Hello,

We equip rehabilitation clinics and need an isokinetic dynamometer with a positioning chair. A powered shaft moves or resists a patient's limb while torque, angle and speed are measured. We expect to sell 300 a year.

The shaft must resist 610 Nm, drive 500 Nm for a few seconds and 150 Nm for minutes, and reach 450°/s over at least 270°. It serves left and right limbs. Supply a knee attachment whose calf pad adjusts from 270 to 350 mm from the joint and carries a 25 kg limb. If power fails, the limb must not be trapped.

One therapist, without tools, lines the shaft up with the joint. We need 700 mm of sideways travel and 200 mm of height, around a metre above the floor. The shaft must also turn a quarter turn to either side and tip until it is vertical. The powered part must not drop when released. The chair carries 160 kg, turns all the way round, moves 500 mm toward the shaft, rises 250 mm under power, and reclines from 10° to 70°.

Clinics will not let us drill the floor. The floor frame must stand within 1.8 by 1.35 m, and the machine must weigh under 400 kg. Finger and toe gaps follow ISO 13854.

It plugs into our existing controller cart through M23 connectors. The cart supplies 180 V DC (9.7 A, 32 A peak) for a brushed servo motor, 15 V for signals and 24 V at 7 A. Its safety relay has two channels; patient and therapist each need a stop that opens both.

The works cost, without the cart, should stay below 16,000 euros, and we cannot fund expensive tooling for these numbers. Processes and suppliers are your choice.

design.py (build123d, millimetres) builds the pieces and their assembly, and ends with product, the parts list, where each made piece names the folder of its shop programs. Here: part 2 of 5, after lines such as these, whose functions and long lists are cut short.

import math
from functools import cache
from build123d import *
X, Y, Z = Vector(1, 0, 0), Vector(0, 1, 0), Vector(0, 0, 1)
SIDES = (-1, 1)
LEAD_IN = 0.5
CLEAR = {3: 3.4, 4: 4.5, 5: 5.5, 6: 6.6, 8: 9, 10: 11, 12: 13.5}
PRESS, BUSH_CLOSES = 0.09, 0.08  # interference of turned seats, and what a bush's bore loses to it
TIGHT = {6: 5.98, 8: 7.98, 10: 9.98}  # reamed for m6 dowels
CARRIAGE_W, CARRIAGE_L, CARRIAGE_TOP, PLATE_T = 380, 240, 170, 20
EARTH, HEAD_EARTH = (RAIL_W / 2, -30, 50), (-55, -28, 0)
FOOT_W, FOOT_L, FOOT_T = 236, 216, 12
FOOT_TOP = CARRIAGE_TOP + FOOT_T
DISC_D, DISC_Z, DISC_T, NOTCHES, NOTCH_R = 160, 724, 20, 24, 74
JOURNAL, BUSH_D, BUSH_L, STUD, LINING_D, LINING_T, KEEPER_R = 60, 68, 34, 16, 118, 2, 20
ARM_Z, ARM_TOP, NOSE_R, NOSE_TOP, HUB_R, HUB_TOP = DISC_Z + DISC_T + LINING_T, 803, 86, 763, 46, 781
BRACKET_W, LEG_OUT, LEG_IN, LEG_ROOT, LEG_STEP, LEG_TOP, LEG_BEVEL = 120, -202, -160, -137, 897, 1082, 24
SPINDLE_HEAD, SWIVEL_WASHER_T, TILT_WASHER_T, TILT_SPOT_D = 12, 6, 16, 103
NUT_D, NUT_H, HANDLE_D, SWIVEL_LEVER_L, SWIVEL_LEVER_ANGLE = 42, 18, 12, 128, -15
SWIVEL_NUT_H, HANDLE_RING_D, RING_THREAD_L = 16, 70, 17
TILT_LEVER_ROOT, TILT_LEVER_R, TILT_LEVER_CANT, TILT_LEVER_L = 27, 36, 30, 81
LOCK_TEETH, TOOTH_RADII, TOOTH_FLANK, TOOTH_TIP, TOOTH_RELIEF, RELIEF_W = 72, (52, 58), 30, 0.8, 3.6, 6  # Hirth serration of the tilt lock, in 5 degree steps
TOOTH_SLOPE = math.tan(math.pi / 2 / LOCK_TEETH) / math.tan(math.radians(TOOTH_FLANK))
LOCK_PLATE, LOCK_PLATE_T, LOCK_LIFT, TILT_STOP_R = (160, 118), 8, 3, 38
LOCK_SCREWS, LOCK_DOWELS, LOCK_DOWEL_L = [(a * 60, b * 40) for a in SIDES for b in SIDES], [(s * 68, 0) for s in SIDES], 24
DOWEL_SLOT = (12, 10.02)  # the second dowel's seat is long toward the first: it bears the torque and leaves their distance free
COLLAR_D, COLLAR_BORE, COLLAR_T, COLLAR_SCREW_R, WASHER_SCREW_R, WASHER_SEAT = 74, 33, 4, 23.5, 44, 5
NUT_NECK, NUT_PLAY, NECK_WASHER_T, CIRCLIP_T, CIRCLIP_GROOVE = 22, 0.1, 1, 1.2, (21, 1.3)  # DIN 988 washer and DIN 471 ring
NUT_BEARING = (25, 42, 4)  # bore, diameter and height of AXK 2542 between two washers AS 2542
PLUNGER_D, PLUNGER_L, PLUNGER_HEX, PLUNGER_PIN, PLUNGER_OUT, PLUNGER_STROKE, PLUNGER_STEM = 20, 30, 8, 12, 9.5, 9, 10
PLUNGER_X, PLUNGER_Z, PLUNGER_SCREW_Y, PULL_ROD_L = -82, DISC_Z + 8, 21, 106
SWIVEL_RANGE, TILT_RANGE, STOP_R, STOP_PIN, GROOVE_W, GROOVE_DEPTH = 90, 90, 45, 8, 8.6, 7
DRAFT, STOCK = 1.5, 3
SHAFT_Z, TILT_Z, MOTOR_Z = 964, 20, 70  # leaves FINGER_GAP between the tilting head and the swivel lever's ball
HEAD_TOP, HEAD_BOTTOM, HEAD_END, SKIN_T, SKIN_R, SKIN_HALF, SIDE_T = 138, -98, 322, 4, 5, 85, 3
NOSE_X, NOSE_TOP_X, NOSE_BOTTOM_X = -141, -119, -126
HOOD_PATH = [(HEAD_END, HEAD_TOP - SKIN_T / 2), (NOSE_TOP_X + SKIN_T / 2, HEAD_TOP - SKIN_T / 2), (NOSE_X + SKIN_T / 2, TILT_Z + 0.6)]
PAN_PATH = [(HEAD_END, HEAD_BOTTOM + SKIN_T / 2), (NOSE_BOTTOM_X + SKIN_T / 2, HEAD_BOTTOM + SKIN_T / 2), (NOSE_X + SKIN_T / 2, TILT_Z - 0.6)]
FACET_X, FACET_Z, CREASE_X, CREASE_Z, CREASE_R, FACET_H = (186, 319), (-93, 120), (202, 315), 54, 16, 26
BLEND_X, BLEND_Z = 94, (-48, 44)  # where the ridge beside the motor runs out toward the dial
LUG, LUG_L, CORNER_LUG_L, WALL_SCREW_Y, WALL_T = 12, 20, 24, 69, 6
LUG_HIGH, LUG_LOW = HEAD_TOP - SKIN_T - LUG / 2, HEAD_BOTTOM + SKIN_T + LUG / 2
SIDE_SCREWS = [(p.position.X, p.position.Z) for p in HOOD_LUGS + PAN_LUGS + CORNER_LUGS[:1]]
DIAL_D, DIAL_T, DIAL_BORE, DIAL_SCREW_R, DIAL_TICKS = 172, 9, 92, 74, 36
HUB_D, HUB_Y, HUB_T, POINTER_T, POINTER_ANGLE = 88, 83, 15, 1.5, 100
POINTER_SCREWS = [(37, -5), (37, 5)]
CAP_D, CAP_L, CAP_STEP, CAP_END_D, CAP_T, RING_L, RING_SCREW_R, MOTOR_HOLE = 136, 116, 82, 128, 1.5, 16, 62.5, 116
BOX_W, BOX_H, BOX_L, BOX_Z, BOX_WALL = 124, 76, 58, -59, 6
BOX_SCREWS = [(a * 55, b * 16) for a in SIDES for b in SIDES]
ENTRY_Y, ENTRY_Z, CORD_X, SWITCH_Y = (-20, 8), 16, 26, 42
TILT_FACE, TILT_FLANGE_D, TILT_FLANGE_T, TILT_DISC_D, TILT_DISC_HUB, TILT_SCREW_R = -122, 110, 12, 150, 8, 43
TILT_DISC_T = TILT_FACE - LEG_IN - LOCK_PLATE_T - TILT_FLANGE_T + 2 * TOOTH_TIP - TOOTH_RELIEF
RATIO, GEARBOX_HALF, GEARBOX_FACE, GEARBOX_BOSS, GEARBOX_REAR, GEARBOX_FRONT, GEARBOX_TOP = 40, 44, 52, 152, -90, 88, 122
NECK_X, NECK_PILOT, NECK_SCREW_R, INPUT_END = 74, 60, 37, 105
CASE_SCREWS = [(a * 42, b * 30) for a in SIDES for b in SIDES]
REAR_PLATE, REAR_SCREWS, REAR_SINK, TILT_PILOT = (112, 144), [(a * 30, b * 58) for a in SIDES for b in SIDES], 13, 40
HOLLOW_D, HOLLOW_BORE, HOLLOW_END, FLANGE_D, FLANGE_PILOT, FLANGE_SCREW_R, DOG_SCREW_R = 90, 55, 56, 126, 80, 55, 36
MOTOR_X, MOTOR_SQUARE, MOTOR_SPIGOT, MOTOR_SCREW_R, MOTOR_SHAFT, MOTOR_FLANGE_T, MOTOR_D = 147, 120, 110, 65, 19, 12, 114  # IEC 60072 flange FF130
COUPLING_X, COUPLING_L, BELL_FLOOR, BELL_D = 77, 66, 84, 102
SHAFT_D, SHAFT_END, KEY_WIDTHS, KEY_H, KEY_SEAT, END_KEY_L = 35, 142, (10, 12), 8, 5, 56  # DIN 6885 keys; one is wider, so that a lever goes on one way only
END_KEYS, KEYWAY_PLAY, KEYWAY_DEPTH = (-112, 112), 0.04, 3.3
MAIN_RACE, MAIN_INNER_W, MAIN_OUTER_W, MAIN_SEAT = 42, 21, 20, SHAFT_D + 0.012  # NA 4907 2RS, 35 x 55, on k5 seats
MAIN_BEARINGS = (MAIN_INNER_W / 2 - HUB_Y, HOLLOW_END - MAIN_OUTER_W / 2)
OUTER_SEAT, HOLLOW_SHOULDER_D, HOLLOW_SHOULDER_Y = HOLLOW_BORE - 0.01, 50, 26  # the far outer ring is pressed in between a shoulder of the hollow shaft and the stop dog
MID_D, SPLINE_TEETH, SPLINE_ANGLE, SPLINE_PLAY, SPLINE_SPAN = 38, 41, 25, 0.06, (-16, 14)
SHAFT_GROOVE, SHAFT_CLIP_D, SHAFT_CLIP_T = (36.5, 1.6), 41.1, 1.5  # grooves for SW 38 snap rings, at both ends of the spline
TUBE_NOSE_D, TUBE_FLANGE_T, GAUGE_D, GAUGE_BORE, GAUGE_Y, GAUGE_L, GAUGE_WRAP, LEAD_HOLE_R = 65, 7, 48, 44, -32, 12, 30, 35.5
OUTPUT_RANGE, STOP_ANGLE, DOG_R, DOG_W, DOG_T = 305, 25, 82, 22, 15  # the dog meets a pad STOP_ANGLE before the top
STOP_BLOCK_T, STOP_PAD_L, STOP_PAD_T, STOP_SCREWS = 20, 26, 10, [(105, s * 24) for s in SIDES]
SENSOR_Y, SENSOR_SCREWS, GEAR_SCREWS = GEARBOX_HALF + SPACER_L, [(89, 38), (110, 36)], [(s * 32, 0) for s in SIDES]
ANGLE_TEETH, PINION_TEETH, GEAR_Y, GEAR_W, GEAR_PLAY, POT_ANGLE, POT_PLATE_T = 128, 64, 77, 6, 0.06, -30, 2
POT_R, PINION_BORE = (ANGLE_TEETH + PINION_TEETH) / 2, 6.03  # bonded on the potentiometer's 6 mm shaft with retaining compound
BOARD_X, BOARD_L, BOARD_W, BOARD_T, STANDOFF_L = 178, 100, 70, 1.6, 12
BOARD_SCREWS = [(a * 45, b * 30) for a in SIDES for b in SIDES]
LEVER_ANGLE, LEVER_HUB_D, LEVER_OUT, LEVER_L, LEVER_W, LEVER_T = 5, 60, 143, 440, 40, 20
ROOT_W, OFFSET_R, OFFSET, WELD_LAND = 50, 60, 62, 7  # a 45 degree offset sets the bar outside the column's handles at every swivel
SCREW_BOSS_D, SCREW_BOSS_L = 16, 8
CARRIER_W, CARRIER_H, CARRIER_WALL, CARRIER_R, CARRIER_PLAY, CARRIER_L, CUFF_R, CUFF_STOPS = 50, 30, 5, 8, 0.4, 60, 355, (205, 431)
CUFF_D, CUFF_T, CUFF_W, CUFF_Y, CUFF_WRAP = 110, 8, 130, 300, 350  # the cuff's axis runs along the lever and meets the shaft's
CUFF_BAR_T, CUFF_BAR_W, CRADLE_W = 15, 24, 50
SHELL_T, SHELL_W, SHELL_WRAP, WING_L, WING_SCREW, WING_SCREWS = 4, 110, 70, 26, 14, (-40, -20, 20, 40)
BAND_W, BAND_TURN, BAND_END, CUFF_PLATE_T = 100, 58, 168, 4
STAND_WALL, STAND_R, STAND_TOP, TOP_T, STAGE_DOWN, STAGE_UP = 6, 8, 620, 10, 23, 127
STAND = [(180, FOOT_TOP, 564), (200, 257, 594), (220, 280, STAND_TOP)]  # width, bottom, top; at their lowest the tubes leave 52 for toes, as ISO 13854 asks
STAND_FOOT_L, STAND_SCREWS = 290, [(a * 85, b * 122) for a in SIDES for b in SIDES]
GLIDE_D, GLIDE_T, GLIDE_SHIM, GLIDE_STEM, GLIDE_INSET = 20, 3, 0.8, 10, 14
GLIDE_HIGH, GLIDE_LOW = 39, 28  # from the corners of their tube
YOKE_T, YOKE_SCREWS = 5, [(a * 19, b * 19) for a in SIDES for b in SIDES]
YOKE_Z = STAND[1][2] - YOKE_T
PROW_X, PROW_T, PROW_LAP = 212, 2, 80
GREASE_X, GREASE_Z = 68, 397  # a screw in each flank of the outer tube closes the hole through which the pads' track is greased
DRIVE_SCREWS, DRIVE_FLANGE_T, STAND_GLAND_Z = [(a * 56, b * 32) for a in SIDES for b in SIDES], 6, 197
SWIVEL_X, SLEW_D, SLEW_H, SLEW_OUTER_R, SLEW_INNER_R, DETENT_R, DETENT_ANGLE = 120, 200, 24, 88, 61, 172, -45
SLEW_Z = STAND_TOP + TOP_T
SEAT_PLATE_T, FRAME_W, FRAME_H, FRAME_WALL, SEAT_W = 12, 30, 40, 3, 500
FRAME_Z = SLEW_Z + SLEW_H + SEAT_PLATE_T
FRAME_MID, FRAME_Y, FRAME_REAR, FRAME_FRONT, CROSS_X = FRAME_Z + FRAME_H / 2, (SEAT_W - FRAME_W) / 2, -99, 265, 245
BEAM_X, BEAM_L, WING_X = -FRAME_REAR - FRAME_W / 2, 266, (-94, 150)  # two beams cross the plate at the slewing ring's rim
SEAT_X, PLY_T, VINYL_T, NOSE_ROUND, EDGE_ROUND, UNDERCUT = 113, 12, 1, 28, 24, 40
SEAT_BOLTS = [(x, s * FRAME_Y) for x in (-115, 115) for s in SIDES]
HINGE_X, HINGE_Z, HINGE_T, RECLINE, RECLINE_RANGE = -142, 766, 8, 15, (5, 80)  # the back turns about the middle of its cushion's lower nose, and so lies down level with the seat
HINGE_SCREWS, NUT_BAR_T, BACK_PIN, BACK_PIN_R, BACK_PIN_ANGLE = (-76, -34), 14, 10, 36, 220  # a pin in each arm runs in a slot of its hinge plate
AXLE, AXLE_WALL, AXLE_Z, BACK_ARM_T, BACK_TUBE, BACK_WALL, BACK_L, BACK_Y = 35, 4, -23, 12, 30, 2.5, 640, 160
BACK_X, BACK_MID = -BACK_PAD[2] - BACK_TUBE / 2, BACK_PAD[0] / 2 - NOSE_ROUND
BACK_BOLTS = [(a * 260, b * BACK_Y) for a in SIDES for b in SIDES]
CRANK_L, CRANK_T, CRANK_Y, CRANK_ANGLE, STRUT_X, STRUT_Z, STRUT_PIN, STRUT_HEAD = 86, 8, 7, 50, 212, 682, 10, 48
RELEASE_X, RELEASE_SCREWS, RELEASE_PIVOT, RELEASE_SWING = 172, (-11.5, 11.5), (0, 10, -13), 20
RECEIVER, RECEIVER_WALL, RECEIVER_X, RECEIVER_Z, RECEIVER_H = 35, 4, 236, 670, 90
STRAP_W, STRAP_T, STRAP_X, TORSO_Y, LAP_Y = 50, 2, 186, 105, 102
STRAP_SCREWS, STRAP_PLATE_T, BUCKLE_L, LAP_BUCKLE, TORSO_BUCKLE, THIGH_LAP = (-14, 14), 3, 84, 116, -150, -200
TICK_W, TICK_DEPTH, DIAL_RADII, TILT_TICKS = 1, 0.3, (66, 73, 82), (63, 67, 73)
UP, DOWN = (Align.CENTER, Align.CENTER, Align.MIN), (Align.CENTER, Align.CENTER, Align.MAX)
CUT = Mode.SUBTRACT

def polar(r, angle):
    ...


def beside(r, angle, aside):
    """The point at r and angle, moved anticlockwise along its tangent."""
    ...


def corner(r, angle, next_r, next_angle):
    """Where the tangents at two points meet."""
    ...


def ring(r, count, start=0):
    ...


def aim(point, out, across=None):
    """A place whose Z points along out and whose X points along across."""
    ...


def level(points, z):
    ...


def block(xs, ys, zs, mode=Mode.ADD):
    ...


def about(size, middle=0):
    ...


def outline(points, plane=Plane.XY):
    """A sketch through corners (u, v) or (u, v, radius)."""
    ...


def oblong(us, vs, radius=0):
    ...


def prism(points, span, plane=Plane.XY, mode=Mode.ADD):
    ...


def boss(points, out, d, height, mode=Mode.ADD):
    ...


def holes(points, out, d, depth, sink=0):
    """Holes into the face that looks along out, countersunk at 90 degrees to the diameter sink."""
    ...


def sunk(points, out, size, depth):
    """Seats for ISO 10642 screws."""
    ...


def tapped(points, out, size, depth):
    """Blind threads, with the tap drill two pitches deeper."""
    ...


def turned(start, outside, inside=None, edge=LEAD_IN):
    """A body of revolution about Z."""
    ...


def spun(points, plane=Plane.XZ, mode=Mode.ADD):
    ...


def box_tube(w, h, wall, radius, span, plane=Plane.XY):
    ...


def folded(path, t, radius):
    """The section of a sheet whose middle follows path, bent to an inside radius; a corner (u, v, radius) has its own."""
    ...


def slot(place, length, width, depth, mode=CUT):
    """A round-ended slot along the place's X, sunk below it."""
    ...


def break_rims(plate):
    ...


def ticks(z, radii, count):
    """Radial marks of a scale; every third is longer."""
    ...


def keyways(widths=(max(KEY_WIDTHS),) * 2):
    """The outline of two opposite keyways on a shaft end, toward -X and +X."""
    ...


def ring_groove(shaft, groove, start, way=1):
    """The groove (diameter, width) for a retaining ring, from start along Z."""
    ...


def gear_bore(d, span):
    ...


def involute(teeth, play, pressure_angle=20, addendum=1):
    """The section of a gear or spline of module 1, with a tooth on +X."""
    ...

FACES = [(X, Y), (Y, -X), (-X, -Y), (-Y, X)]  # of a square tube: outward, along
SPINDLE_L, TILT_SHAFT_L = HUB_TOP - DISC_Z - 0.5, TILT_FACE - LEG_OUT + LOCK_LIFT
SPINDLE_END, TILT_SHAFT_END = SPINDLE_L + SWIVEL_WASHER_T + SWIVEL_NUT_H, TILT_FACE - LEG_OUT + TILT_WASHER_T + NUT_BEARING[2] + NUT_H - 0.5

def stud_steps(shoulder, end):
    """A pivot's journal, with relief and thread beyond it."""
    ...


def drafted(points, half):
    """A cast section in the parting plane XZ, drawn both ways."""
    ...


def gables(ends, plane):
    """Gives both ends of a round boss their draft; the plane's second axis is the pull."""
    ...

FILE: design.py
@cache
def bracket_casting():
    under, outer, inner = ARM_Z - STOCK - 0.5, LEG_OUT - STOCK - 0.3, LEG_IN + STOCK + 0.3
    with BuildPart() as p:
        spun([(0, under - 2), (NOSE_R, under - 2), (NOSE_R, NOSE_TOP, 4), (HUB_R, NOSE_TOP + 6, 4), (HUB_R, HUB_TOP + 5), (0, HUB_TOP + 5)])
        gables((under - 0.5, HUB_TOP + STOCK), Plane((0, 0, 0), x_dir=Z, z_dir=-X))
        drafted([(outer, under, 5), (-6, under), (-6, NOSE_TOP, 6), (-38, ARM_TOP - 8, 12), (LEG_ROOT, ARM_TOP, 8), (LEG_ROOT, LEG_STEP - 8, 6), (inner, LEG_STEP, 4), (inner, LEG_TOP, 3),
                 (outer, LEG_TOP, 3)], BRACKET_W / 2)
        for s in SIDES:
            prism([(s * (BRACKET_W / 2 - LEG_BEVEL - 6), LEG_TOP + 1), (s * (BRACKET_W / 2 + 1), LEG_TOP + 1), (s * (BRACKET_W / 2 + 1), LEG_TOP - LEG_BEVEL)], (LEG_OUT - 10, LEG_ROOT), Plane.YZ, CUT)
    return p.part


def bracket_pockets():
    """Cored from below, on both sides of the rib that carries the plunger"""
    mouth = ARM_Z - 10
    with BuildPart() as p:
        drafted([(-186, mouth), (-110, mouth), (-110, 786, 6), (-150, 786, 8), (-150, 874, 8), (-186, 874, 8)], BRACKET_W / 2 - 14)
        drafted([(-84, mouth), (-59, mouth), (-59, 782, 6), (-84, 782, 6)], BRACKET_W / 2 - 14)
    return p.part


PLUNGER_SCREWS = [(PLUNGER_X - PLUNGER_L / 2, s * PLUNGER_SCREW_Y) for s in SIDES]
LEG_FACES = aim((LEG_IN, 0, SHAFT_Z + TILT_Z), X, Z), aim((LEG_OUT, 0, SHAFT_Z + TILT_Z), -X, Z)
WASHER_SCREWS, COLLAR_SCREWS = ring(WASHER_SCREW_R, 4, 45), ring(COLLAR_SCREW_R, 6)
LOCK_FLOOR, WASHER_POCKET = LOCK_PLATE_T - TOOTH_RELIEF, LOCK_LIFT + COLLAR_T + 0.5
CIRCLIP_Z = WASHER_POCKET - TILT_WASHER_T - NUT_BEARING[2] - NUT_PLAY - NECK_WASHER_T - CIRCLIP_T
NECK_END = CIRCLIP_Z - 1.7


def groove_end(swing):
    """The angle of the centre of a stop groove's round end."""
    return swing - math.degrees((GROOVE_W - STOP_PIN) / 2 / STOP_R)


def stop_groove(face, swing):
    with BuildSketch() as sketch:
        SlotArc(Edge.make_three_point_arc(*[polar(STOP_R, s * groove_end(swing)) for s in (-1, 0, 1)]), GROOVE_W)
    extrude(Plane(face) * sketch.sketch, GROOVE_DEPTH, dir=-Plane(face).z_dir, mode=CUT)


def make_bracket():
    casting, pockets = bracket_casting(), bracket_pockets()
    with BuildPart() as p:
        add(casting)
        add(pockets, mode=CUT)
        block((LEG_OUT - 10, NOSE_R), about(2 * NOSE_R + 2), (ARM_Z - 10, ARM_Z), CUT)
        boss([(LEG_OUT, 0, SHAFT_Z + TILT_Z)], -X, TILT_SPOT_D, 10, CUT)
        block((LEG_IN, LEG_ROOT), about(2 * NOSE_R), (LEG_STEP + 4, LEG_TOP), CUT)
        boss([(0, 0, HUB_TOP)], Z, 2 * HUB_R + 2, 30, CUT)
        holes([(0, 0, ARM_Z)], -Z, BUSH_D, HUB_TOP - ARM_Z, BUSH_D + 2 * LEAD_IN)
        holes([(LEG_IN, 0, SHAFT_Z + TILT_Z)], X, BUSH_D, LEG_IN - LEG_OUT, BUSH_D + 2 * LEAD_IN)
        tapped(level(PLUNGER_SCREWS, ARM_Z), -Z, 10, 25)
        tapped([(LEG_FACES[0] * Pos(spot)).position for spot in LOCK_SCREWS], X, 8, 18)
        holes([(LEG_FACES[0] * Pos(spot)).position for spot in LOCK_DOWELS], X, TIGHT[10], LOCK_DOWEL_L - 3)
        tapped([(LEG_FACES[1] * Pos(spot)).position for spot in WASHER_SCREWS], -X, 5, 13)
        stop_groove(aim((0, 0, ARM_Z), -Z), SWIVEL_RANGE)
    return p.part


def make_pivot_bush():
    with BuildPart() as p:
        turned(0, [(BUSH_D + PRESS, BUSH_L)], [(JOURNAL + BUSH_CLOSES, BUSH_L)])
    return p.part


def make_friction_washer():
    with BuildPart() as p:
        turned(0, [(LINING_D, LINING_T)], [(JOURNAL + 0.6, LINING_T)], edge=0)
        holes([(STOP_R, 0, LINING_T)], Z, STOP_PIN + 0.6, LINING_T)
    return p.part


def make_swivel_washer():
    with BuildPart() as p:
        turned(0, [(2 * HUB_R - 2, SWIVEL_WASHER_T)], [(STUD + 1, SWIVEL_WASHER_T)])
        holes([(KEEPER_R, 0, 0)], -Z, 6.2, SWIVEL_WASHER_T)
    return p.part


def make_tilt_washer():
    """Screwed to the leg over the tilt collar. The tilt nut is captive in it, so that it draws the head's teeth into mesh and also pushes them out."""
    pocket, bore = COLLAR_D / 2 + 1, NUT_NECK / 2 + 0.3
    with BuildPart() as p:
        spun([(pocket, 0), (49.5, 0), (50, 0.5), (50, 9), (40, TILT_WASHER_T), (bore, TILT_WASHER_T), (bore, WASHER_POCKET), (pocket, WASHER_POCKET)])
        holes(level(WASHER_SCREWS, 0), -Z, CLEAR[5], WASHER_SEAT)
        holes(level(WASHER_SCREWS, TILT_WASHER_T), Z, 9.5, TILT_WASHER_T - WASHER_SEAT)
    return p.part


def make_tilt_collar():
    """Keeps the head on the bracket, whatever the nut does, and ends the nut's travel after a turn and a half"""
    with BuildPart() as p:
        turned(0, [(COLLAR_D, COLLAR_T)], [(COLLAR_BORE, COLLAR_T)], edge=0)
        sunk(level(COLLAR_SCREWS, COLLAR_T), Z, 4, COLLAR_T)
    return p.part


def make_tilt_nut():
    with BuildPart() as p:
        turned(NECK_END, [(NUT_NECK, 0.5 - NUT_BEARING[2]), (NUT_BEARING[0] - 0.1, 0), (NUT_D, NUT_H)])
        ring_groove(NUT_NECK, CIRCLIP_GROOVE, CIRCLIP_Z)
        holes([(0, 0, NUT_H)], Z, STUD, 2 * NUT_H)
        holes([(NUT_D / 2, 0, NUT_H / 2)], X, HANDLE_D, NUT_D / 2)
    return p.part


def make_clamp_nut():
    """The swivel's nut; its rim is splined for the handle ring."""
    with BuildPart() as p:
        extrude(involute(SPLINE_TEETH, 2 * SPLINE_PLAY, SPLINE_ANGLE), SWIVEL_NUT_H, dir=Z)
        holes([(0, 0, SWIVEL_NUT_H)], Z, STUD, SWIVEL_NUT_H)
    return p.part


def ring_blank():
    return round_part(0, [(HANDLE_RING_D, SWIVEL_NUT_H)], [(SPLINE_TEETH - 1.8, SWIVEL_NUT_H)])


def make_handle_ring():
    """Goes over the tightened nut in any of 41 places, 9 degrees apart, so that the lever stands clear of the bracket; the lever's tip is screwed against the nut and holds it there."""
    blank = ring_blank()
    with BuildPart() as p:
        add(blank)
        extrude(spline_bore(), SWIVEL_NUT_H, dir=Z, mode=CUT)
        holes([(HANDLE_RING_D / 2, 0, SWIVEL_NUT_H / 2)], X, HANDLE_D, HANDLE_RING_D / 2)
    return p.part


def make_swivel_lever():
    with BuildPart() as p:
        Cylinder(HANDLE_D / 2, SWIVEL_LEVER_L, align=UP)
    return p.part


TILT_LEVER_END = Pos(TILT_LEVER_R, 0, TILT_LEVER_ROOT) * Rot(0, TILT_LEVER_CANT, 0) * Pos(-TILT_LEVER_R, 0, TILT_LEVER_L)


def make_tilt_lever():
    with BuildPart() as p:
        with BuildLine(Plane.XZ):
            root = Line((0, 0), (0, TILT_LEVER_ROOT))
            knee = JernArc(root @ 1, root % 1, TILT_LEVER_R, -TILT_LEVER_CANT)
            Line(knee @ 1, knee @ 1 + (knee % 1) * TILT_LEVER_L)
        with BuildSketch():
            Circle(HANDLE_D / 2)
        sweep()
    return p.part


PLUNGER_BLOCK_Z = 2 * PLUNGER_Z - ARM_Z


def make_plunger_block():
    with BuildPart() as p:
        block((PLUNGER_X - PLUNGER_L, PLUNGER_X), about(66), (PLUNGER_BLOCK_Z, ARM_Z))
        holes([(PLUNGER_X, 0, PLUNGER_Z)], X, PLUNGER_D, PLUNGER_L)
        holes(level(PLUNGER_SCREWS, ARM_Z), Z, CLEAR[10], ARM_Z - PLUNGER_BLOCK_Z)
    return p.part


def make_pull_rod():
    with BuildPart() as p:
        Cylinder(5, PULL_ROD_L, align=UP)
        tapped([(0, 0, 0)], -Z, 6, 10)
        tapped([(0, 0, PULL_ROD_L)], Z, 6, 10)
    return p.part


def make_tilt_shaft():
    """The overhung head loads its bush with 9 kN. Until a brake lining is fitted, only the bush's drag, estimated at 27 Nm, holds the unlocked head against its 19 Nm of imbalance."""
    with BuildPart() as p:
        turned(-4, [(TILT_PILOT - 0.05, 0), (TILT_FLANGE_D, TILT_FLANGE_T), *stud_steps(TILT_SHAFT_L, TILT_SHAFT_END)])
        holes(level(ring(TILT_SCREW_R, 6), 0), -Z, CLEAR[10], TILT_FLANGE_T)
        tapped(level(COLLAR_SCREWS, TILT_SHAFT_L), Z, 4, 10)
    return p.part


def tooth_gaps(tips, start):
    """The vees of a Hirth serration whose tips lie at that height; each root line runs to the middle of the pitch plane."""
    inner, half = TOOTH_RADII[0] - 1, TOOTH_RELIEF * math.tan(math.radians(TOOTH_FLANK))
    root = tips - TOOTH_TIP - inner * TOOTH_SLOPE
    with BuildPart() as p:
        extrude(outline([(0, root), (half, root + TOOTH_RELIEF), (-half, root + TOOTH_RELIEF)], Plane.YZ.offset(inner)), TOOTH_RADII[1] + 1 - inner, dir=(X - Z * TOOTH_SLOPE).normalized())
    return [Rot(0, 0, 360 * (k + start) / LOCK_TEETH) * p.part for k in range(LOCK_TEETH)]


def make_lock_plate():
    """The fixed half of the tilt lock, dowelled to the leg. The stop pin swings in the wide half of its window"""
    gaps, window = tooth_gaps(LOCK_PLATE_T, 0.5), TILT_STOP_R + GROOVE_W / 2
    with BuildPart() as p:
        prism(oblong(*map(about, LOCK_PLATE), 18), (0, LOCK_FLOOR))
        Cylinder(TOOTH_RADII[1], LOCK_PLATE_T, align=UP)
        spun(oblong((TOOTH_RADII[0] - RELIEF_W, TOOTH_RADII[0]), (LOCK_FLOOR, LOCK_PLATE_T)), mode=CUT)
        add(gaps, mode=CUT)
        with BuildSketch() as sketch:
            Circle(window)
            split(bisect_by=Plane.YZ.offset(-STOP_PIN / 2))
            fillet(sketch.vertices().group_by(Axis.X)[0], 3)
            Circle(JOURNAL / 2 + 1)
        extrude(amount=LOCK_PLATE_T, mode=CUT)
        holes(level(LOCK_SCREWS, LOCK_FLOOR), Z, CLEAR[8], LOCK_FLOOR)
        holes([(*LOCK_DOWELS[0], LOCK_FLOOR)], Z, 10, LOCK_FLOOR)
        slot(Pos(*LOCK_DOWELS[1], LOCK_FLOOR), *DOWEL_SLOT, LOCK_FLOOR)
    return p.part


def disc_blank():
    tips = TILT_DISC_T + TOOTH_RELIEF
    return round_part(0, [(TILT_FLANGE_D, TILT_DISC_HUB), (TILT_DISC_D, TILT_DISC_T), (2 * TOOTH_RADII[1], tips)], [(JOURNAL, TILT_DISC_T), (2 * TOOTH_RADII[0], tips)])


def make_tilt_disc():
    """The moving half of the tilt lock, and its scale; the flange screws clamp it to the tilt shaft."""
    blank, gaps = disc_blank(), tooth_gaps(TILT_DISC_T + TOOTH_RELIEF, 0)
    with BuildPart() as p:
        add(blank)
        add(gaps, mode=CUT)
        for d, depth in ((CLEAR[10], TILT_DISC_T), (17, 10)):
            holes(level(ring(TILT_SCREW_R, 6), TILT_DISC_T), Z, d, depth)
        holes([(0, -TILT_STOP_R, TILT_DISC_T)], Z, TIGHT[STOP_PIN], TILT_DISC_T)
        ticks(TILT_DISC_T, TILT_TICKS, NOTCHES)
    return p.part


# ---- Drive and sensing shaft

NECK_SCREWS, FLANGE_SCREWS, DOG_SCREWS = ring(NECK_SCREW_R, 4, 45), ring(FLANGE_SCREW_R, 8, LEVER_ANGLE - 18), ring(DOG_SCREW_R, 8, -LEVER_ANGLE / 2)
REAR_T = GEARBOX_REAR - TILT_FACE


def make_gearbox_mount():
    """Lies between the gearbox's rear face and the tilt shaft's flange"""
    with BuildPart() as p:
        prism(oblong(*map(about, REAR_PLATE), 16), (-REAR_T, 0))
        holes([(0, 0, 0)], Z, TILT_PILOT, 5, TILT_PILOT + 2 * LEAD_IN)
        holes(level(ring(TILT_SCREW_R, 6), 0), Z, 10, REAR_T)
        for d, depth in ((CLEAR[12], REAR_T), (20, REAR_SINK)):
            holes(level(REAR_SCREWS, 0), Z, d, depth)
    return p.part


def make_motor_adapter():
    """Houses the coupling, whose clamp screw is reached through the hole in its wall"""
    with BuildPart() as p:
        turned(NECK_X, [(BELL_D, MOTOR_X - 16), (148, MOTOR_X)], [(NECK_PILOT + 0.04, BELL_FLOOR), (BELL_D - 12, MOTOR_X - 4), (MOTOR_SPIGOT + 0.04, MOTOR_X)])
        block(about(MOTOR_SQUARE), about(MOTOR_SQUARE), (0, MOTOR_X), Mode.INTERSECT)
        holes(level(NECK_SCREWS, BELL_FLOOR), Z, CLEAR[8], BELL_FLOOR - NECK_X)
        holes(level(ring(MOTOR_SCREW_R, 4, 45), MOTOR_X), Z, 8, 16)
        holes([(-BELL_D / 2, 0, BELL_FLOOR + 8)], -X, 14, 10)
    return p.part


MAIN_SEATS = [about(MAIN_INNER_W, y) for y in MAIN_BEARINGS]


def end_keys(side):
    """The key seats at both ends of the output shaft, on one side of it."""
    return [aim((side * SHAFT_D / 2, 0, y), side * X, Z) for y in END_KEYS]


def shaft_blank():
    near, far = MAIN_SEATS
    with BuildPart() as p:
        turned(-SHAFT_END, [(SHAFT_D - 0.03, near[0]), (MAIN_SEAT, near[1]), (MID_D, SPLINE_SPAN[0]), (SPLINE_TEETH + 2, SPLINE_SPAN[1]), (MID_D, far[0]), (MAIN_SEAT, far[1]), (SHAFT_D - 0.03, SHAFT_END)])
        for s, end in zip(SIDES, SPLINE_SPAN):
            ring_groove(MID_D, SHAFT_GROOVE, end, s)
    return p.part


def make_output_shaft():
    """Lies in the gearbox's hollow shaft on two needle bearings; a circlip at each end of the spline locates it in the torque tube. Two like ends, each with two keys and a centre thread for the lever."""
    blank, gaps = shaft_blank(), Face(Wire.make_circle(SPLINE_TEETH)) - involute(SPLINE_TEETH, SPLINE_PLAY, SPLINE_ANGLE, 1.15)
    with BuildPart() as p:
        add(blank)
        extrude(Pos(0, 0, SPLINE_SPAN[0]) * gaps, SPLINE_SPAN[1] - SPLINE_SPAN[0], dir=Z, mode=CUT)
        for s, width in zip(SIDES, KEY_WIDTHS):
            for place in end_keys(s):
                slot(place, END_KEY_L, width, KEY_SEAT)
            tapped([(0, 0, s * SHAFT_END)], s * Z, 10, 20)
    return p.part


def tube_blank():
    nose, seat = about(MAIN_OUTER_W, MAIN_BEARINGS[0])
    with BuildPart() as p:
        turned(nose, [(TUBE_NOSE_D, -HOLLOW_END - TUBE_FLANGE_T), (FLANGE_D, -HOLLOW_END), (FLANGE_PILOT - 0.04, 3 - HOLLOW_END), (GAUGE_D + 3, 6 - HOLLOW_END), (GAUGE_D, SPLINE_SPAN[1])],
               [(OUTER_SEAT, seat), (GAUGE_BORE + 4, seat + 2), (GAUGE_BORE, SPLINE_SPAN[0]), (SPLINE_TEETH - 1.8, SPLINE_SPAN[1])])
    return p.part


def spline_bore():
    return involute(SPLINE_TEETH, 0, SPLINE_ANGLE, 1.15)


def make_torque_tube():
    """Lies dry inside the hollow shaft, bolted to its flange and splined to the output shaft. All torque twists its thin wall, which carries the gauges"""
    blank = tube_blank()
    with BuildPart() as p:
        add(blank)
        extrude(Pos(0, 0, SPLINE_SPAN[0]) * spline_bore(), SPLINE_SPAN[1] - SPLINE_SPAN[0], dir=Z, mode=CUT)
        holes(level(FLANGE_SCREWS, -HOLLOW_END), Z, CLEAR[8], TUBE_FLANGE_T)
        holes(level(ring(LEAD_HOLE_R, 2, 90), 3 - HOLLOW_END), Z, 4, TUBE_FLANGE_T + 3)
    return p.part


def make_gear_spacer():
    """Stands between the far bearing's inner ring and the angle gear"""
    with BuildPart() as p:
        turned(MAIN_SEATS[1][1], [(MAIN_RACE - 1, GEAR_Y)], [(SHAFT_D + 0.1, GEAR_Y)])
    return p.part


def make_stop_dog():
    """Bolted to the hollow shaft's far end, so that a blow on the stop goes past the gauges; its nose points down at the middle of the travel"""
    with BuildPart() as p:
        Cylinder(HOLLOW_D / 2 + 6, DOG_T, align=UP)
        prism(oblong((0, DOG_R), about(DOG_W), 3), (0, DOG_T), Plane(Rot(0, 0, LEVER_ANGLE)))
        holes([(0, 0, DOG_T)], Z, HOLLOW_BORE - 7, DOG_T)
        sunk(level(DOG_SCREWS, DOG_T), Z, 8, DOG_T)
    return p.part


def make_stop_block():
    """Should the controller lose its limits, the dog meets a pad on this wedge and the motor's coupling slips"""
    tip, root = (beside(r, STOP_ANGLE, -DOG_W / 2 - STOP_PAD_T) for r in (DOG_R - STOP_PAD_L - 1, DOG_R + 8))
    side = [tip, (*root, 5), (root[0], 38, 4), (GEARBOX_TOP - 2, 38, 4)]
    with BuildPart() as p:
        prism([(x, s * y, *rest) for s in SIDES for x, y, *rest in side[::-s]], (0, STOP_BLOCK_T))
        holes(level(STOP_SCREWS, STOP_BLOCK_T), Z, CLEAR[12], STOP_BLOCK_T)
    return p.part


def make_stop_pad():
    """90 Shore A"""
    with BuildPart() as p:
        prism(oblong(about(STOP_PAD_L), about(STOP_BLOCK_T - 1), 1), (0, STOP_PAD_T))
    return p.part


def make_angle_gear():
    with BuildPart() as p:
        extrude(involute(ANGLE_TEETH, GEAR_PLAY), GEAR_W, dir=Z)
        gear_bore(SHAFT_D, (0, GEAR_W))
        prism(keyways(), (0, GEAR_W), mode=CUT)
        holes(level(GEAR_SCREWS, GEAR_W), Z, CLEAR[4], GEAR_W)
    return p.part


def make_angle_pinion():
    with BuildPart() as p:
        extrude(involute(PINION_TEETH, GEAR_PLAY), GEAR_W, dir=Z)
        gear_bore(PINION_BORE, (0, GEAR_W))
    return p.part


def make_sensor_plate():
    """Stands on two spacers on the gearbox's far side, outside the stop dog's circle"""
    with BuildPart() as p:
        prism([(POT_R - 10, -12, 4), (POT_R + 14, -12, 6), (POT_R + 22, 41, 6), (88, 48, 6), (79, 37, 6), (POT_R - 10, 14, 20)], (0, POT_PLATE_T))
        holes(level(SENSOR_SCREWS, POT_PLATE_T), Z, CLEAR[5], POT_PLATE_T)
        holes([(POT_R, 0, POT_PLATE_T)], Z, 10.2, POT_PLATE_T)
    return p.part


def make_amplifier_board():
    with BuildPart() as p:
        Box(BOARD_L, BOARD_W, BOARD_T, align=UP)
        holes(level(BOARD_SCREWS, BOARD_T), Z, 3.2, BOARD_T)
    return p.part


# ---- Skin of the head

STOP_BUTTON = (56, 60)


def skin(path):
    """Hood or pan, notched square to its nose round the tilt flange."""
    prism(folded(path, SKIN_T, SKIN_R), about(2 * SKIN_HALF), Plane.XZ)
    tip, way = Vector(path[2][0], 0, path[2][1]), Vector(path[2][0] - path[1][0], 0, path[2][1] - path[1][1]).normalized().cross(Y)
    with Locations(aim(tip, way, Y)):
        Cylinder(TILT_FLANGE_D / 2 + 3, 2 * SKIN_T, mode=CUT)


def make_hood():
    with BuildPart() as p:
        skin(HOOD_PATH)
        holes([(*STOP_BUTTON, HEAD_TOP)], Z, 22.5, SKIN_T)  # IEC 60947-5-1 mounting hole
    return p.part


def make_pan():
    with BuildPart() as p:
        skin(PAN_PATH)
        holes(level(CASE_SCREWS, HEAD_BOTTOM), -Z, CLEAR[6], SKIN_T)
        holes([(BOARD_X + x, y, HEAD_BOTTOM) for x, y in BOARD_SCREWS], -Z, 4.2, SKIN_T)
    return p.part


def make_cover_lug():
    with BuildPart() as p:
        Box(LUG, LUG, LUG_L, align=DOWN)
        holes([(0, 0, 0)], Z, 5, LUG_L)
    return p.part


def make_corner_lug():
    with BuildPart() as p:
        Box(LUG, LUG, CORNER_LUG_L, align=DOWN)
        holes([(0, 0, 0)], Z, 5, CORNER_LUG_L)
        holes([(LUG / 2, 0, WALL_SCREW_Y - SKIN_HALF)], X, 5, LUG)
    return p.part

WALL_SCREWS = [(s * WALL_SCREW_Y, z) for z in (LUG_HIGH, LUG_LOW) for s in SIDES]
RING_SCREWS = [(y, MOTOR_Z + z) for y, z in ring(RING_SCREW_R, 4, 45)]


def make_end_wall():
    with BuildPart() as p:
        block(about(2 * SKIN_HALF), (HEAD_BOTTOM + SKIN_T, HEAD_TOP - SKIN_T), (0, WALL_T))
        holes([(0, MOTOR_Z, WALL_T)], Z, MOTOR_HOLE, WALL_T)
        prism(oblong(about(BOX_W - 30), about(BOX_H - 2 * BOX_WALL - 6, BOX_Z + 3), 8), (0, WALL_T), mode=CUT)
        sunk(level(WALL_SCREWS, WALL_T), Z, 5, WALL_T)
        holes([HEAD_EARTH], -Z, 4, WALL_T)
        holes(level(RING_SCREWS + [(y, BOX_Z + z) for y, z in BOX_SCREWS], WALL_T), Z, CLEAR[4], WALL_T)
    return p.part


SIDE_OUTLINE = [(HEAD_END, HEAD_BOTTOM, 3), (HEAD_END, HEAD_TOP, 3), (NOSE_TOP_X, HEAD_TOP, SKIN_R + SKIN_T), (NOSE_X, TILT_Z, 20), (NOSE_BOTTOM_X, HEAD_BOTTOM, SKIN_R + SKIN_T)]


@cache
def motor_facet(inset):
    """The ridge beside the motor, rising from the side cover's face and running out in three ramps, with every crease blended; inset gives its hollow."""
    peak, tail = (Vector(x, CREASE_Z, SIDE_T + FACET_H) for x in CREASE_X)
    upper, lower = ([Vector(x, y, SIDE_T) for x, y in ((FACET_X[1], FACET_Z[k]), (FACET_X[0], FACET_Z[k]), (BLEND_X, BLEND_Z[k]))] for k in (1, 0))
    feet = upper + lower[::-1]
    with BuildPart() as p:
        block((0, 2 * HEAD_END), about(600), (-CREASE_R - 2, 2 * FACET_H))
        for a, b, top in zip(feet, feet[1:] + feet[:1], [peak] * 5 + [tail]):
            split(bisect_by=Plane(top, z_dir=(a - top).cross(b - top)).offset(-CREASE_R), keep=Keep.BOTTOM)
        offset(amount=CREASE_R - inset, kind=Kind.ARC)
        split(bisect_by=Plane.XY.offset(0 if inset else SIDE_T))
    return p.part


@cache
def make_near_cover():
    outer, hollow = motor_facet(0), motor_facet(SIDE_T)
    with BuildPart() as p:
        prism(SIDE_OUTLINE, (0, SIDE_T))
        add(outer)
        add(hollow, mode=CUT)
        holes([(0, 0, SIDE_T)], Z, DIAL_BORE, SIDE_T)
        holes(level(SIDE_SCREWS, SIDE_T), Z, CLEAR[5], SIDE_T)
        holes(level(ring(DIAL_SCREW_R, 3, 30), SIDE_T), Z, CLEAR[3], SIDE_T)
    return p.part


def make_far_cover():
    near = make_near_cover()
    with BuildPart() as p:
        mirror(near, Plane.XZ)
    return p.part


def make_dial():
    with BuildPart() as p:
        spun([(DIAL_BORE / 2, 0), (DIAL_D / 2, 0), (DIAL_D / 2, DIAL_T - 2), (DIAL_D / 2 - 2, DIAL_T), (DIAL_BORE / 2 + 1, DIAL_T), (DIAL_BORE / 2, DIAL_T - 1)])
        ticks(DIAL_T, DIAL_RADII, DIAL_TICKS)
        tapped(level(ring(DIAL_SCREW_R, 3, 30), 0), -Z, 3, 5.8)
    return p.part


def make_dial_hub():
    with BuildPart() as p:
        turned(0, [(HUB_D, HUB_T)], [(SHAFT_D, HUB_T)])
        prism(keyways(), (0, HUB_T), mode=CUT)
        tapped(level(GEAR_SCREWS, 0), -Z, 4, 8)
        holes([(0, -HUB_D / 2, HUB_T / 2)], -Y, 6, HUB_D / 2)
        tapped([Vector(x, y, HUB_T).rotate(Axis.Z, POINTER_ANGLE) for x, y in POINTER_SCREWS], Z, 3, 8)
    return p.part


def make_pointer():
    with BuildPart() as p:
        prism([(31.5, -9, 1), (82, -20, 2), (85, 0, 20), (82, 20, 2), (31.5, 9, 1)], (0, POINTER_T))
        holes(level(POINTER_SCREWS, POINTER_T), Z, CLEAR[3], POINTER_T)
    return p.part


CAP_PATH = [(0, CAP_L - CAP_T / 2), ((CAP_END_D - CAP_T) / 2, CAP_L - CAP_T / 2), ((CAP_END_D - CAP_T) / 2, CAP_STEP + 6), ((CAP_D - CAP_T) / 2, CAP_STEP), ((CAP_D - CAP_T) / 2, 0)]
CAP_ROUND, CAP_WAYS = 8, [Vector(*way) for way in ring(1, 3, 10)]


def make_motor_cap():
    with BuildPart() as p:
        spun(folded(CAP_PATH, CAP_T, CAP_ROUND))
        for way in CAP_WAYS:
            holes([way * (CAP_D / 2) + Z * (RING_L / 2)], way, CLEAR[3], 5)
    return p.part


def make_cap_ring():
    with BuildPart() as p:
        turned(0, [(CAP_D - 2 * CAP_T - 0.2, RING_L)], [(MOTOR_HOLE, RING_L)])
        holes(level(ring(RING_SCREW_R, 4, 45), RING_L), Z, 4, RING_L)
        for way in CAP_WAYS:
            holes([way * (CAP_D / 2) + Z * (RING_L / 2)], way, 3, 12)
    return p.part


CLIP_SCREWS = [(SWITCH_Y, s * 8) for s in SIDES]


def make_cable_box():
    with BuildPart() as p:
        prism(oblong(about(BOX_W), about(BOX_H), 4), (0, BOX_L))
        prism(oblong(about(BOX_W - 26), about(BOX_H - 2 * BOX_WALL), 11), (0, BOX_L - BOX_WALL), mode=CUT)
        tapped(level(BOX_SCREWS, 0), -Z, 4, 12)
        holes([(y, ENTRY_Z, BOX_L) for y in ENTRY_Y], Z, 16, BOX_WALL)
        holes([(0, -BOX_H / 2, CORD_X)], -Y, 12, BOX_WALL)
        holes(level(CLIP_SCREWS, BOX_L), Z, 3, BOX_WALL)
    return p.part


# ---- Knee lever

LEVER_MID, OFFSET_FOOT = LEVER_OUT + OFFSET + LEVER_T / 2, LEVER_T * math.sqrt(2)


def make_lever_hub():
    with BuildPart() as p:
        turned(HUB_Y + HUB_T, [(LEVER_HUB_D, LEVER_OUT)], [(SHAFT_D, LEVER_OUT)])
        prism(keyways(KEY_WIDTHS), (HUB_Y, LEVER_OUT), mode=CUT)
    return p.part


def make_lever_root():
    with BuildPart() as p:
        prism(oblong((20, OFFSET_R + OFFSET_FOOT + WELD_LAND), about(ROOT_W), 2), (LEVER_OUT - LEVER_T, LEVER_OUT))
        holes([(0, 0, LEVER_OUT)], Z, LEVER_HUB_D, LEVER_T)
    return p.part


def make_lever_offset():
    """A flat bar along X with two parallel mitres."""
    half = OFFSET / math.sqrt(2)
    with BuildPart() as p:
        prism([(a * half - b * LEVER_T / 2, b * LEVER_T / 2) for a, b in oblong(SIDES, SIDES)], about(LEVER_W), Plane.XZ)
    return p.part


def screw_boss():
    """Welded on a tube and tapped through with it, for a clamp screw."""
    turned(0, [(SCREW_BOSS_D, SCREW_BOSS_L)], [(8, SCREW_BOSS_L)], edge=0)


def make_carrier_boss():
    with BuildPart() as p:
        screw_boss()
    return p.part


def make_lever_bar():
    with BuildPart() as p:
        prism(oblong(about(LEVER_W), about(LEVER_T), 1), (OFFSET_R + OFFSET - WELD_LAND, LEVER_L), Plane.YZ)
        tapped([(x, LEVER_W / 2, 0) for x in CUFF_STOPS], Y, 6, 12)
    return p.part


def make_cuff_carrier():
    with BuildPart() as p:
        prism(oblong(about(CARRIER_W), about(CARRIER_H), CARRIER_R), about(CARRIER_L), Plane.YZ)
        Box(CARRIER_L, LEVER_W + CARRIER_PLAY, LEVER_T + CARRIER_PLAY, mode=CUT)
        holes([(0, CARRIER_W / 2, 0)], Y, 8, CARRIER_WALL)
    return p.part


def make_cuff_bar():
    """Reaches from the carrier's flank round the front of the shin, and cradles the shell"""
    flank, root, cradle, crown = -CARRIER_W / 2, about(CUFF_BAR_W, LEVER_MID), about(CRADLE_W, CUFF_Y), -SHELL_OUT
    with BuildPart() as p:
        prism([(flank, root[0]), (flank, root[1]), (-44, root[1], 12), (crown, root[1] + 22, 20), (crown, cradle[0] - 8, 6), (crown + 8, cradle[0]), (crown + 8, cradle[1]), (crown - 10, cradle[1], 6),
               (crown - CUFF_BAR_W, cradle[0], 40), (crown - CUFF_BAR_W, root[1] + 14, 40), (-57, root[0], 34)], about(CUFF_BAR_T), Plane.YZ)
        holes([(CUFF_BAR_T / 2, 0, CUFF_Y)], X, 2 * SHELL_OUT, CUFF_BAR_T)
    return p.part


def rolled(inner, t, width, wrap):
    """Sheet rolled about Z, beginning on +X."""
    revolve(outline(oblong((inner, inner + t), (0, width)), Plane.XZ), Axis.Z, wrap)


WING, SHELL_OUT = SHELL_WRAP / 2 - 90, CUFF_D / 2 + SHELL_T
WING_TIP = beside(SHELL_OUT - SHELL_T / 2, WING, WING_L)
SHELL_PATH = [(-WING_TIP[0], WING_TIP[1]), corner(SHELL_OUT - SHELL_T / 2, WING - SHELL_WRAP, SHELL_OUT - SHELL_T / 2, WING), WING_TIP]
WING_FACE = aim(beside(SHELL_OUT + STRAP_T, WING, WING_SCREW), Vector(*polar(1, WING)), Z)


def band_path(layer):
    """From the shell's +X wing over its edge and round the pad, as the first or the second layer."""
    inside = CUFF_D / 2 + layer * STRAP_T
    wing, first, last = (SHELL_OUT + STRAP_T / 2, WING), (inside + STRAP_T / 2, WING + BAND_TURN), (inside + STRAP_T / 2, BAND_END)
    return [beside(*wing, 0), (*corner(*wing, *first), 3), (*corner(*first, *last), inside), beside(*last, 3)]


def wing_holes(d, depth, wing=Location()):
    with Locations(*[wing * WING_FACE * Pos(x, 0, 0) for x in WING_SCREWS]):
        Cylinder(d / 2, depth, align=DOWN, mode=CUT)


def make_cuff_shell():
    """A band is clamped to each of its two flat wings."""
    with BuildPart() as p:
        prism(folded(SHELL_PATH, SHELL_T, CUFF_D / 2), about(SHELL_W))
        for turn in (0, 180):
            wing_holes(5, STRAP_T + SHELL_T, Rot(0, turn, 0))
    return p.part


def make_cuff():
    with BuildPart() as p:
        rolled(CUFF_D / 2 - CUFF_T, CUFF_T, CUFF_W, CUFF_WRAP)
    return p.part


def cuff_band(layer):
    prism(folded(band_path(layer), STRAP_T, 0), about(BAND_W))
    wing_holes(CLEAR[5], STRAP_T)


def make_cuff_strap():
    """Loop-faced band, laid over the shin first."""
    with BuildPart() as p:
        cuff_band(0)
    return p.part


def make_cuff_hook_strap():
    """Hook-faced band from the other wing: it is drawn tight over the first, grips it along 160 mm, and peels open."""
    with BuildPart() as p:
        cuff_band(1)
    return p.part


def make_cuff_plate():
    """Clamps a band to the shell over its whole width"""
    with BuildPart() as p:
        prism(oblong(about(BAND_W + 2), about(18), 5), (0, CUFF_PLATE_T))
        holes([(x, 0, 0) for x in WING_SCREWS], -Z, CLEAR[5], CUFF_PLATE_T)
    return p.part


# ---- Chair stand


def make_stand_foot():
    with BuildPart() as p:
        prism(oblong(about(FOOT_L), about(STAND_FOOT_L), 4), (CARRIAGE_TOP, FOOT_TOP))
        sunk(level(STAND_SCREWS, FOOT_TOP), Z, 12, FOOT_T)
        holes(level(DRIVE_SCREWS, FOOT_TOP), Z, 6, FOOT_T)
    return p.part


def glides(stage, high):
    """Places of a tube's guide pads: outside at its top, or inside at its bottom; the two sets pass each other."""
    width, bottom, top = STAND[stage]
    if high:
        return [aim(out * (width / 2) + along * (s * (width / 2 - GLIDE_HIGH)) + Z * (top - GLIDE_INSET), out) for out, along in FACES for s in SIDES]
    return [aim(out * (width / 2 - STAND_WALL) + along * (s * (width / 2 - GLIDE_LOW)) + Z * (bottom + GLIDE_INSET), -out) for out, along in FACES for s in SIDES]


def stand_tube(stage, pads):
    width, bottom, top = STAND[stage]
    box_tube(width, width, STAND_WALL, STAND_R, (bottom, top))
    with Locations(*pads):
        Cylinder(GLIDE_STEM / 2, STAND_WALL, align=DOWN, mode=CUT)


def make_inner_stand_tube():
    with BuildPart() as p:
        stand_tube(0, glides(0, True))
        holes([(0, STAND[0][0] / 2, STAND_GLAND_Z)], Y, 16, STAND_WALL)
    return p.part


def make_middle_stand_tube():
    with BuildPart() as p:
        stand_tube(1, glides(1, True) + glides(1, False))
    return p.part


def make_stand_yoke():
    """Ties the middle tube to the first stage of the lift"""
    with BuildPart() as p:
        block(about(STAND[1][0] - 2 * STAND_WALL), about(70), (YOKE_Z, YOKE_Z + YOKE_T))
        holes([(0, 0, YOKE_Z)], -Z, 32, YOKE_T)
        sunk(level(YOKE_SCREWS, YOKE_Z + YOKE_T), Z, 5, YOKE_T)
    return p.part


def make_outer_stand_tube():
    with BuildPart() as p:
        stand_tube(2, glides(2, False))
        for s in SIDES:
            holes([(GREASE_X, s * STAND[2][0] / 2, GREASE_Z)], s * Y, 6, STAND_WALL)
    return p.part


def make_guide_pad():
    """All are alike; stock shims under them take up the tubes' tolerance. The next tube rides up the bevel and keeps the pad in its hole."""
    foot, stem, rim = GLIDE_SHIM + 0.2 - STAND_WALL, GLIDE_STEM / 2 + 0.05, GLIDE_D / 2
    with BuildPart() as p:
        spun([(0, foot), (stem - LEAD_IN, foot), (stem, foot + LEAD_IN), (stem, 0), (rim, 0), (rim, GLIDE_T - 1.2), (rim - 1.5, GLIDE_T), (0, GLIDE_T)])
    return p.part


PROW_FOOT = STAND[2][0] / 2 + 8
PROW_LEAN = math.degrees(math.atan2(PROW_X - PROW_FOOT, STAND_TOP - STAND[2][1]))
PROW_PLANE = Plane(Pos(PROW_FOOT, 0, STAND[2][1]) * Rot(0, PROW_LEAN, 0))
PROW_PATH = [(x, s * (STAND[2][0] + PROW_T) / 2) for x, s in ((-160, -1), (-PROW_T / 2, -1), (-PROW_T / 2, 1), (-160, 1))]


def make_stand_prow():
    """The leaning front that carries the swivel ahead of the tubes; its cheeks lap the outer tube."""
    length = (STAND_TOP - STAND[2][1]) / math.cos(math.radians(PROW_LEAN)) - 2 * PROW_T * math.tan(math.radians(PROW_LEAN))
    with BuildPart() as p:
        prism(folded(PROW_PATH, PROW_T, PROW_T), (0, length), PROW_PLANE)
        block((PROW_LAP, 2 * PROW_X), about(300), (0, STAND_TOP), Mode.INTERSECT)
    return p.part


DETENT = Vector(SWIVEL_X, 0, 0) + Vector(*polar(DETENT_R, DETENT_ANGLE))
SLEW_SCREWS = [(SWIVEL_X + x, y) for x, y in ring(SLEW_OUTER_R, 6)]


def make_stand_top():
    half, front = STAND[2][0] / 2 + 8, SWIVEL_X + SLEW_D / 2 + 4
    with BuildPart() as p:
        prism([(-half, -half, 10), (front - 40, -half, 10), (front - 12, DETENT.Y - 22, 10), (DETENT.X + 22, DETENT.Y - 22, 18), (DETENT.X + 22, DETENT.Y + 20, 14), (front, DETENT.Y + 60, 14),
               (front, half, 10), (-half, half, 10)], (STAND_TOP, SLEW_Z))
        holes(level(SLEW_SCREWS, SLEW_Z), Z, 8, TOP_T)
        holes([(0, 0, SLEW_Z)], Z, CLEAR[10], TOP_T)
        holes([DETENT + Z * SLEW_Z], Z, PLUNGER_D + 0.5, TOP_T)
        break_rims(p)
    return p.part


def make_plunger_boss():
    """Holds the seat's index plunger right up to its pin"""
    with BuildPart() as p:
        turned(0, [(PLUNGER_D + 12, PLUNGER_L - TOP_T)], [(PLUNGER_D, PLUNGER_L - TOP_T)], edge=0)
    return p.part


# ---- Seat and back


def make_seat_plate():
    with BuildPart() as p:
        Cylinder(DETENT_R + 15, SEAT_PLATE_T, align=DOWN)
        prism(oblong(WING_X, about(SEAT_W - 16), 3), (-SEAT_PLATE_T, 0))
        fillet([e for e in p.edges().filter_by(Axis.Z) if 1 < abs(e.center().Y) < DETENT_R], 20)
        holes([(0, 0, 0)], Z, 90, SEAT_PLATE_T)
        for s in SIDES:  # save weight
            prism(oblong(about(42, s * 128), about(146), 20), (-SEAT_PLATE_T, 0), mode=CUT)
            holes([(0, s * 120, 0)], Z, 72, SEAT_PLATE_T)
            prism(oblong((WING_X[0] + 60, WING_X[1] - 80), about(80, s * SEAT_W / 2), 20), (-SEAT_PLATE_T, 0), mode=CUT)  # way for a seat screw
        holes(level(ring(DETENT_R, NOTCHES), 0), Z, PLUNGER_PIN + 0.3, SEAT_PLATE_T)
        holes(level(ring(SLEW_INNER_R, 6, 30), 0), Z, CLEAR[8], SEAT_PLATE_T)
        break_rims(p)
    return p.part


def make_seat_beam():
    """Welded across the plate ahead of the swivel and behind it, so that the lever's reaction reaches the slewing ring without bending the plate; the rear one anchors the pelvic belt"""
    with BuildPart() as p:
        box_tube(FRAME_W, FRAME_H, FRAME_WALL, FRAME_WALL, about(BEAM_L), Plane.XZ)
        holes([(-FRAME_W / 2, s * LAP_Y + y, 0) for s in SIDES for y in STRAP_SCREWS], -X, 9, FRAME_WALL)
    return p.part


def make_seat_rail():
    """Drilled through both flanks, so that it serves either side."""
    with BuildPart() as p:
        box_tube(FRAME_W, FRAME_H, FRAME_WALL, FRAME_WALL, (FRAME_REAR, FRAME_FRONT), Plane.YZ)
        for s, d in zip(SIDES, (12, CLEAR[6])):
            holes([(SEAT_X + x, 0, s * FRAME_H / 2) for x, _ in SEAT_BOLTS[::2]], s * Z, d, FRAME_WALL)
        holes([(x, FRAME_W / 2, 0) for x in HINGE_SCREWS], Y, CLEAR[12], FRAME_W)
        holes([(STRAP_X + x, FRAME_W / 2, 0) for x in STRAP_SCREWS], Y, 9, FRAME_W)
        holes([(RELEASE_X + x, 0, -FRAME_H / 2) for x in RELEASE_SCREWS], -Z, 4, FRAME_WALL)
    return p.part


def make_nut_bar():
    """Lies inside the seat rail, so that a hinge plate's screws clamp solid steel"""
    with BuildPart() as p:
        block((HINGE_SCREWS[0] - 12, HINGE_SCREWS[1] + 12), about(NUT_BAR_T), about(30))
        holes([(x, NUT_BAR_T / 2, 0) for x in HINGE_SCREWS], Y, 12, NUT_BAR_T)
    return p.part


def make_seat_cross_tube():
    with BuildPart() as p:
        box_tube(FRAME_W, FRAME_H, FRAME_WALL, FRAME_WALL, about(SEAT_W - 2 * FRAME_W), Plane.XZ)
        holes([(0, 0, -FRAME_H / 2)], -Z, 4, FRAME_WALL)  # vent for welding
    return p.part


def make_strut_lug():
    """Two of these are the fork for a strut's barrel"""
    with BuildPart() as p:
        prism([(STRUT_X - 12, STRUT_Z - 12, 8), (CROSS_X - FRAME_W / 2, STRUT_Z - 14), (CROSS_X - FRAME_W / 2, STRUT_Z + 14), (STRUT_X - 12, STRUT_Z + 12, 8)], (-CRANK_T, 0), Plane.XZ)
        holes([(STRUT_X, 0, STRUT_Z)], -Y, STRUT_PIN, CRANK_T)
    return p.part


def make_receiver():
    """Socket for a limb support at each front corner of the seat."""
    with BuildPart() as p:
        box_tube(RECEIVER, RECEIVER, RECEIVER_WALL, RECEIVER_WALL, (RECEIVER_Z, RECEIVER_Z + RECEIVER_H))
        holes([(0, RECEIVER / 2, FRAME_MID)], Y, 8, RECEIVER_WALL)
    return p.part


def make_receiver_boss():
    with BuildPart() as p:
        screw_boss()
    return p.part


def make_hinge_plate():
    front, under, over = HINGE_SCREWS[1] + 18, FRAME_Z - 4, FRAME_Z + FRAME_H
    play = GROOVE_W - STOP_PIN
    middle, half = BACK_PIN_ANGLE + sum(RECLINE_RANGE) / 2, (RECLINE_RANGE[1] - RECLINE_RANGE[0] - math.degrees(play / BACK_PIN_R)) / 2
    with BuildPart() as p:
        prism([(front, under, 6), (front, over, 6), (HINGE_X + 56, over + 4, 20), (HINGE_X + 14, HINGE_Z + 20, 18), (HINGE_X - 16, HINGE_Z + 20, 18), (HINGE_X - 54, HINGE_Z - 36, 24),
               (HINGE_X + 10, under, 30)], about(HINGE_T), Plane.XZ)
        holes([(x, HINGE_T / 2, FRAME_MID) for x in HINGE_SCREWS], Y, CLEAR[12], HINGE_T)
        holes([(HINGE_X, HINGE_T / 2, HINGE_Z)], Y, 12.1, HINGE_T)
        with BuildSketch(Plane.XZ.shift_origin((HINGE_X, 0, HINGE_Z))):
            SlotArc(Edge.make_three_point_arc(*[polar(BACK_PIN_R, middle + s * half) for s in (-1, 0, 1)]), BACK_PIN + play)
        extrude(amount=HINGE_T, both=True, mode=CUT)
    return p.part


BACK_W, BACK_STOP = SEAT_W - 1, polar(BACK_PIN_R, BACK_PIN_ANGLE)


def make_back_axle():
    """Crosses behind the cushion, between the two arms"""
    with BuildPart() as p:
        box_tube(AXLE, AXLE, AXLE_WALL, AXLE_WALL, about(BACK_W - 2 * BACK_ARM_T), Plane.XZ)
        holes([(0, 0, -AXLE / 2)], -Z, 4, AXLE_WALL)  # vent for welding
    return p.part


def make_back_arm():
    """Closes an end of the axle, and reaches forward beside the cushion to the hinge"""
    xs, zs = about(AXLE + 11, BACK_X), about(AXLE + 11, AXLE_Z)
    with BuildPart() as p:
        prism([(xs[0], zs[0], 8), (xs[1], zs[0], 12), (17, -10, 16), (17, 19, 16), (xs[0], zs[1], 8)], about(BACK_ARM_T), Plane.XZ)
        holes([(0, BACK_ARM_T / 2, 0)], Y, 10, BACK_ARM_T)
        holes([(BACK_STOP[0], BACK_ARM_T / 2, BACK_STOP[1])], Y, TIGHT[BACK_PIN], BACK_ARM_T)
    return p.part


def make_back_rail():
    with BuildPart() as p:
        box_tube(BACK_TUBE, BACK_TUBE, BACK_WALL, BACK_WALL, (AXLE_Z + AXLE / 2, BACK_L))
        for s, d in zip(SIDES, (12, CLEAR[6])):
            holes([(s * BACK_TUBE / 2, 0, BACK_MID + x) for x, _ in BACK_BOLTS[::2]], s * X, d, BACK_WALL)
    return p.part


CRANK_PIN = polar(CRANK_L, -90 - CRANK_ANGLE)


def make_back_crank():
    """Two of these, welded round the axle's corner under each back rail, are the fork for a strut's rod"""
    (rear, front), (under, top), (x, z) = about(AXLE, BACK_X), about(AXLE, AXLE_Z), CRANK_PIN
    with BuildPart() as p:
        prism([(front - 5, under), (rear, under, AXLE_WALL), (rear, top - 6), (x - 16, top - 6, 4), (x - 16, z - 13, 14), (x + 11, z - 13, 10)], (-CRANK_T, 0), Plane.XZ)
        holes([(x, 0, z)], -Y, STRUT_PIN, CRANK_T)
    return p.part


def pad_foot(pad, inset, z):
    """Half the length of a cushion where its undercut side stands at height z."""
    x, drop = polar(NOSE_ROUND - inset, UNDERCUT - 90)
    return pad[0] / 2 - NOSE_ROUND + x - (pad[2] + drop - z) / math.tan(math.radians(UNDERCUT))


def pad_section(pad, inset, crown, y):
    """Undercut sides, two round noses and a crown that is tangent to both."""
    reach, nose, r = pad[0] / 2 - NOSE_ROUND, pad[2], NOSE_ROUND - inset
    blend = math.degrees(math.acos(2 * crown * reach / (reach**2 + crown**2)))
    foot = pad_foot(pad, inset, inset)
    with BuildSketch(Plane.XZ.offset(-y)) as sketch:
        with BuildLine():
            Line((-foot, inset), (foot, inset))
            for s in SIDES:
                arc = [(s * (reach + u), nose + v) for u, v in (polar(r, a) for a in (UNDERCUT - 90, 0, blend))]
                Line((s * foot, inset), arc[0])
                ThreePointArc(*arc)
            ThreePointArc(arc[2], (0, nose + r + crown), (-arc[2][0], arc[2][1]))
        make_face()
    return sketch.sketch.face()
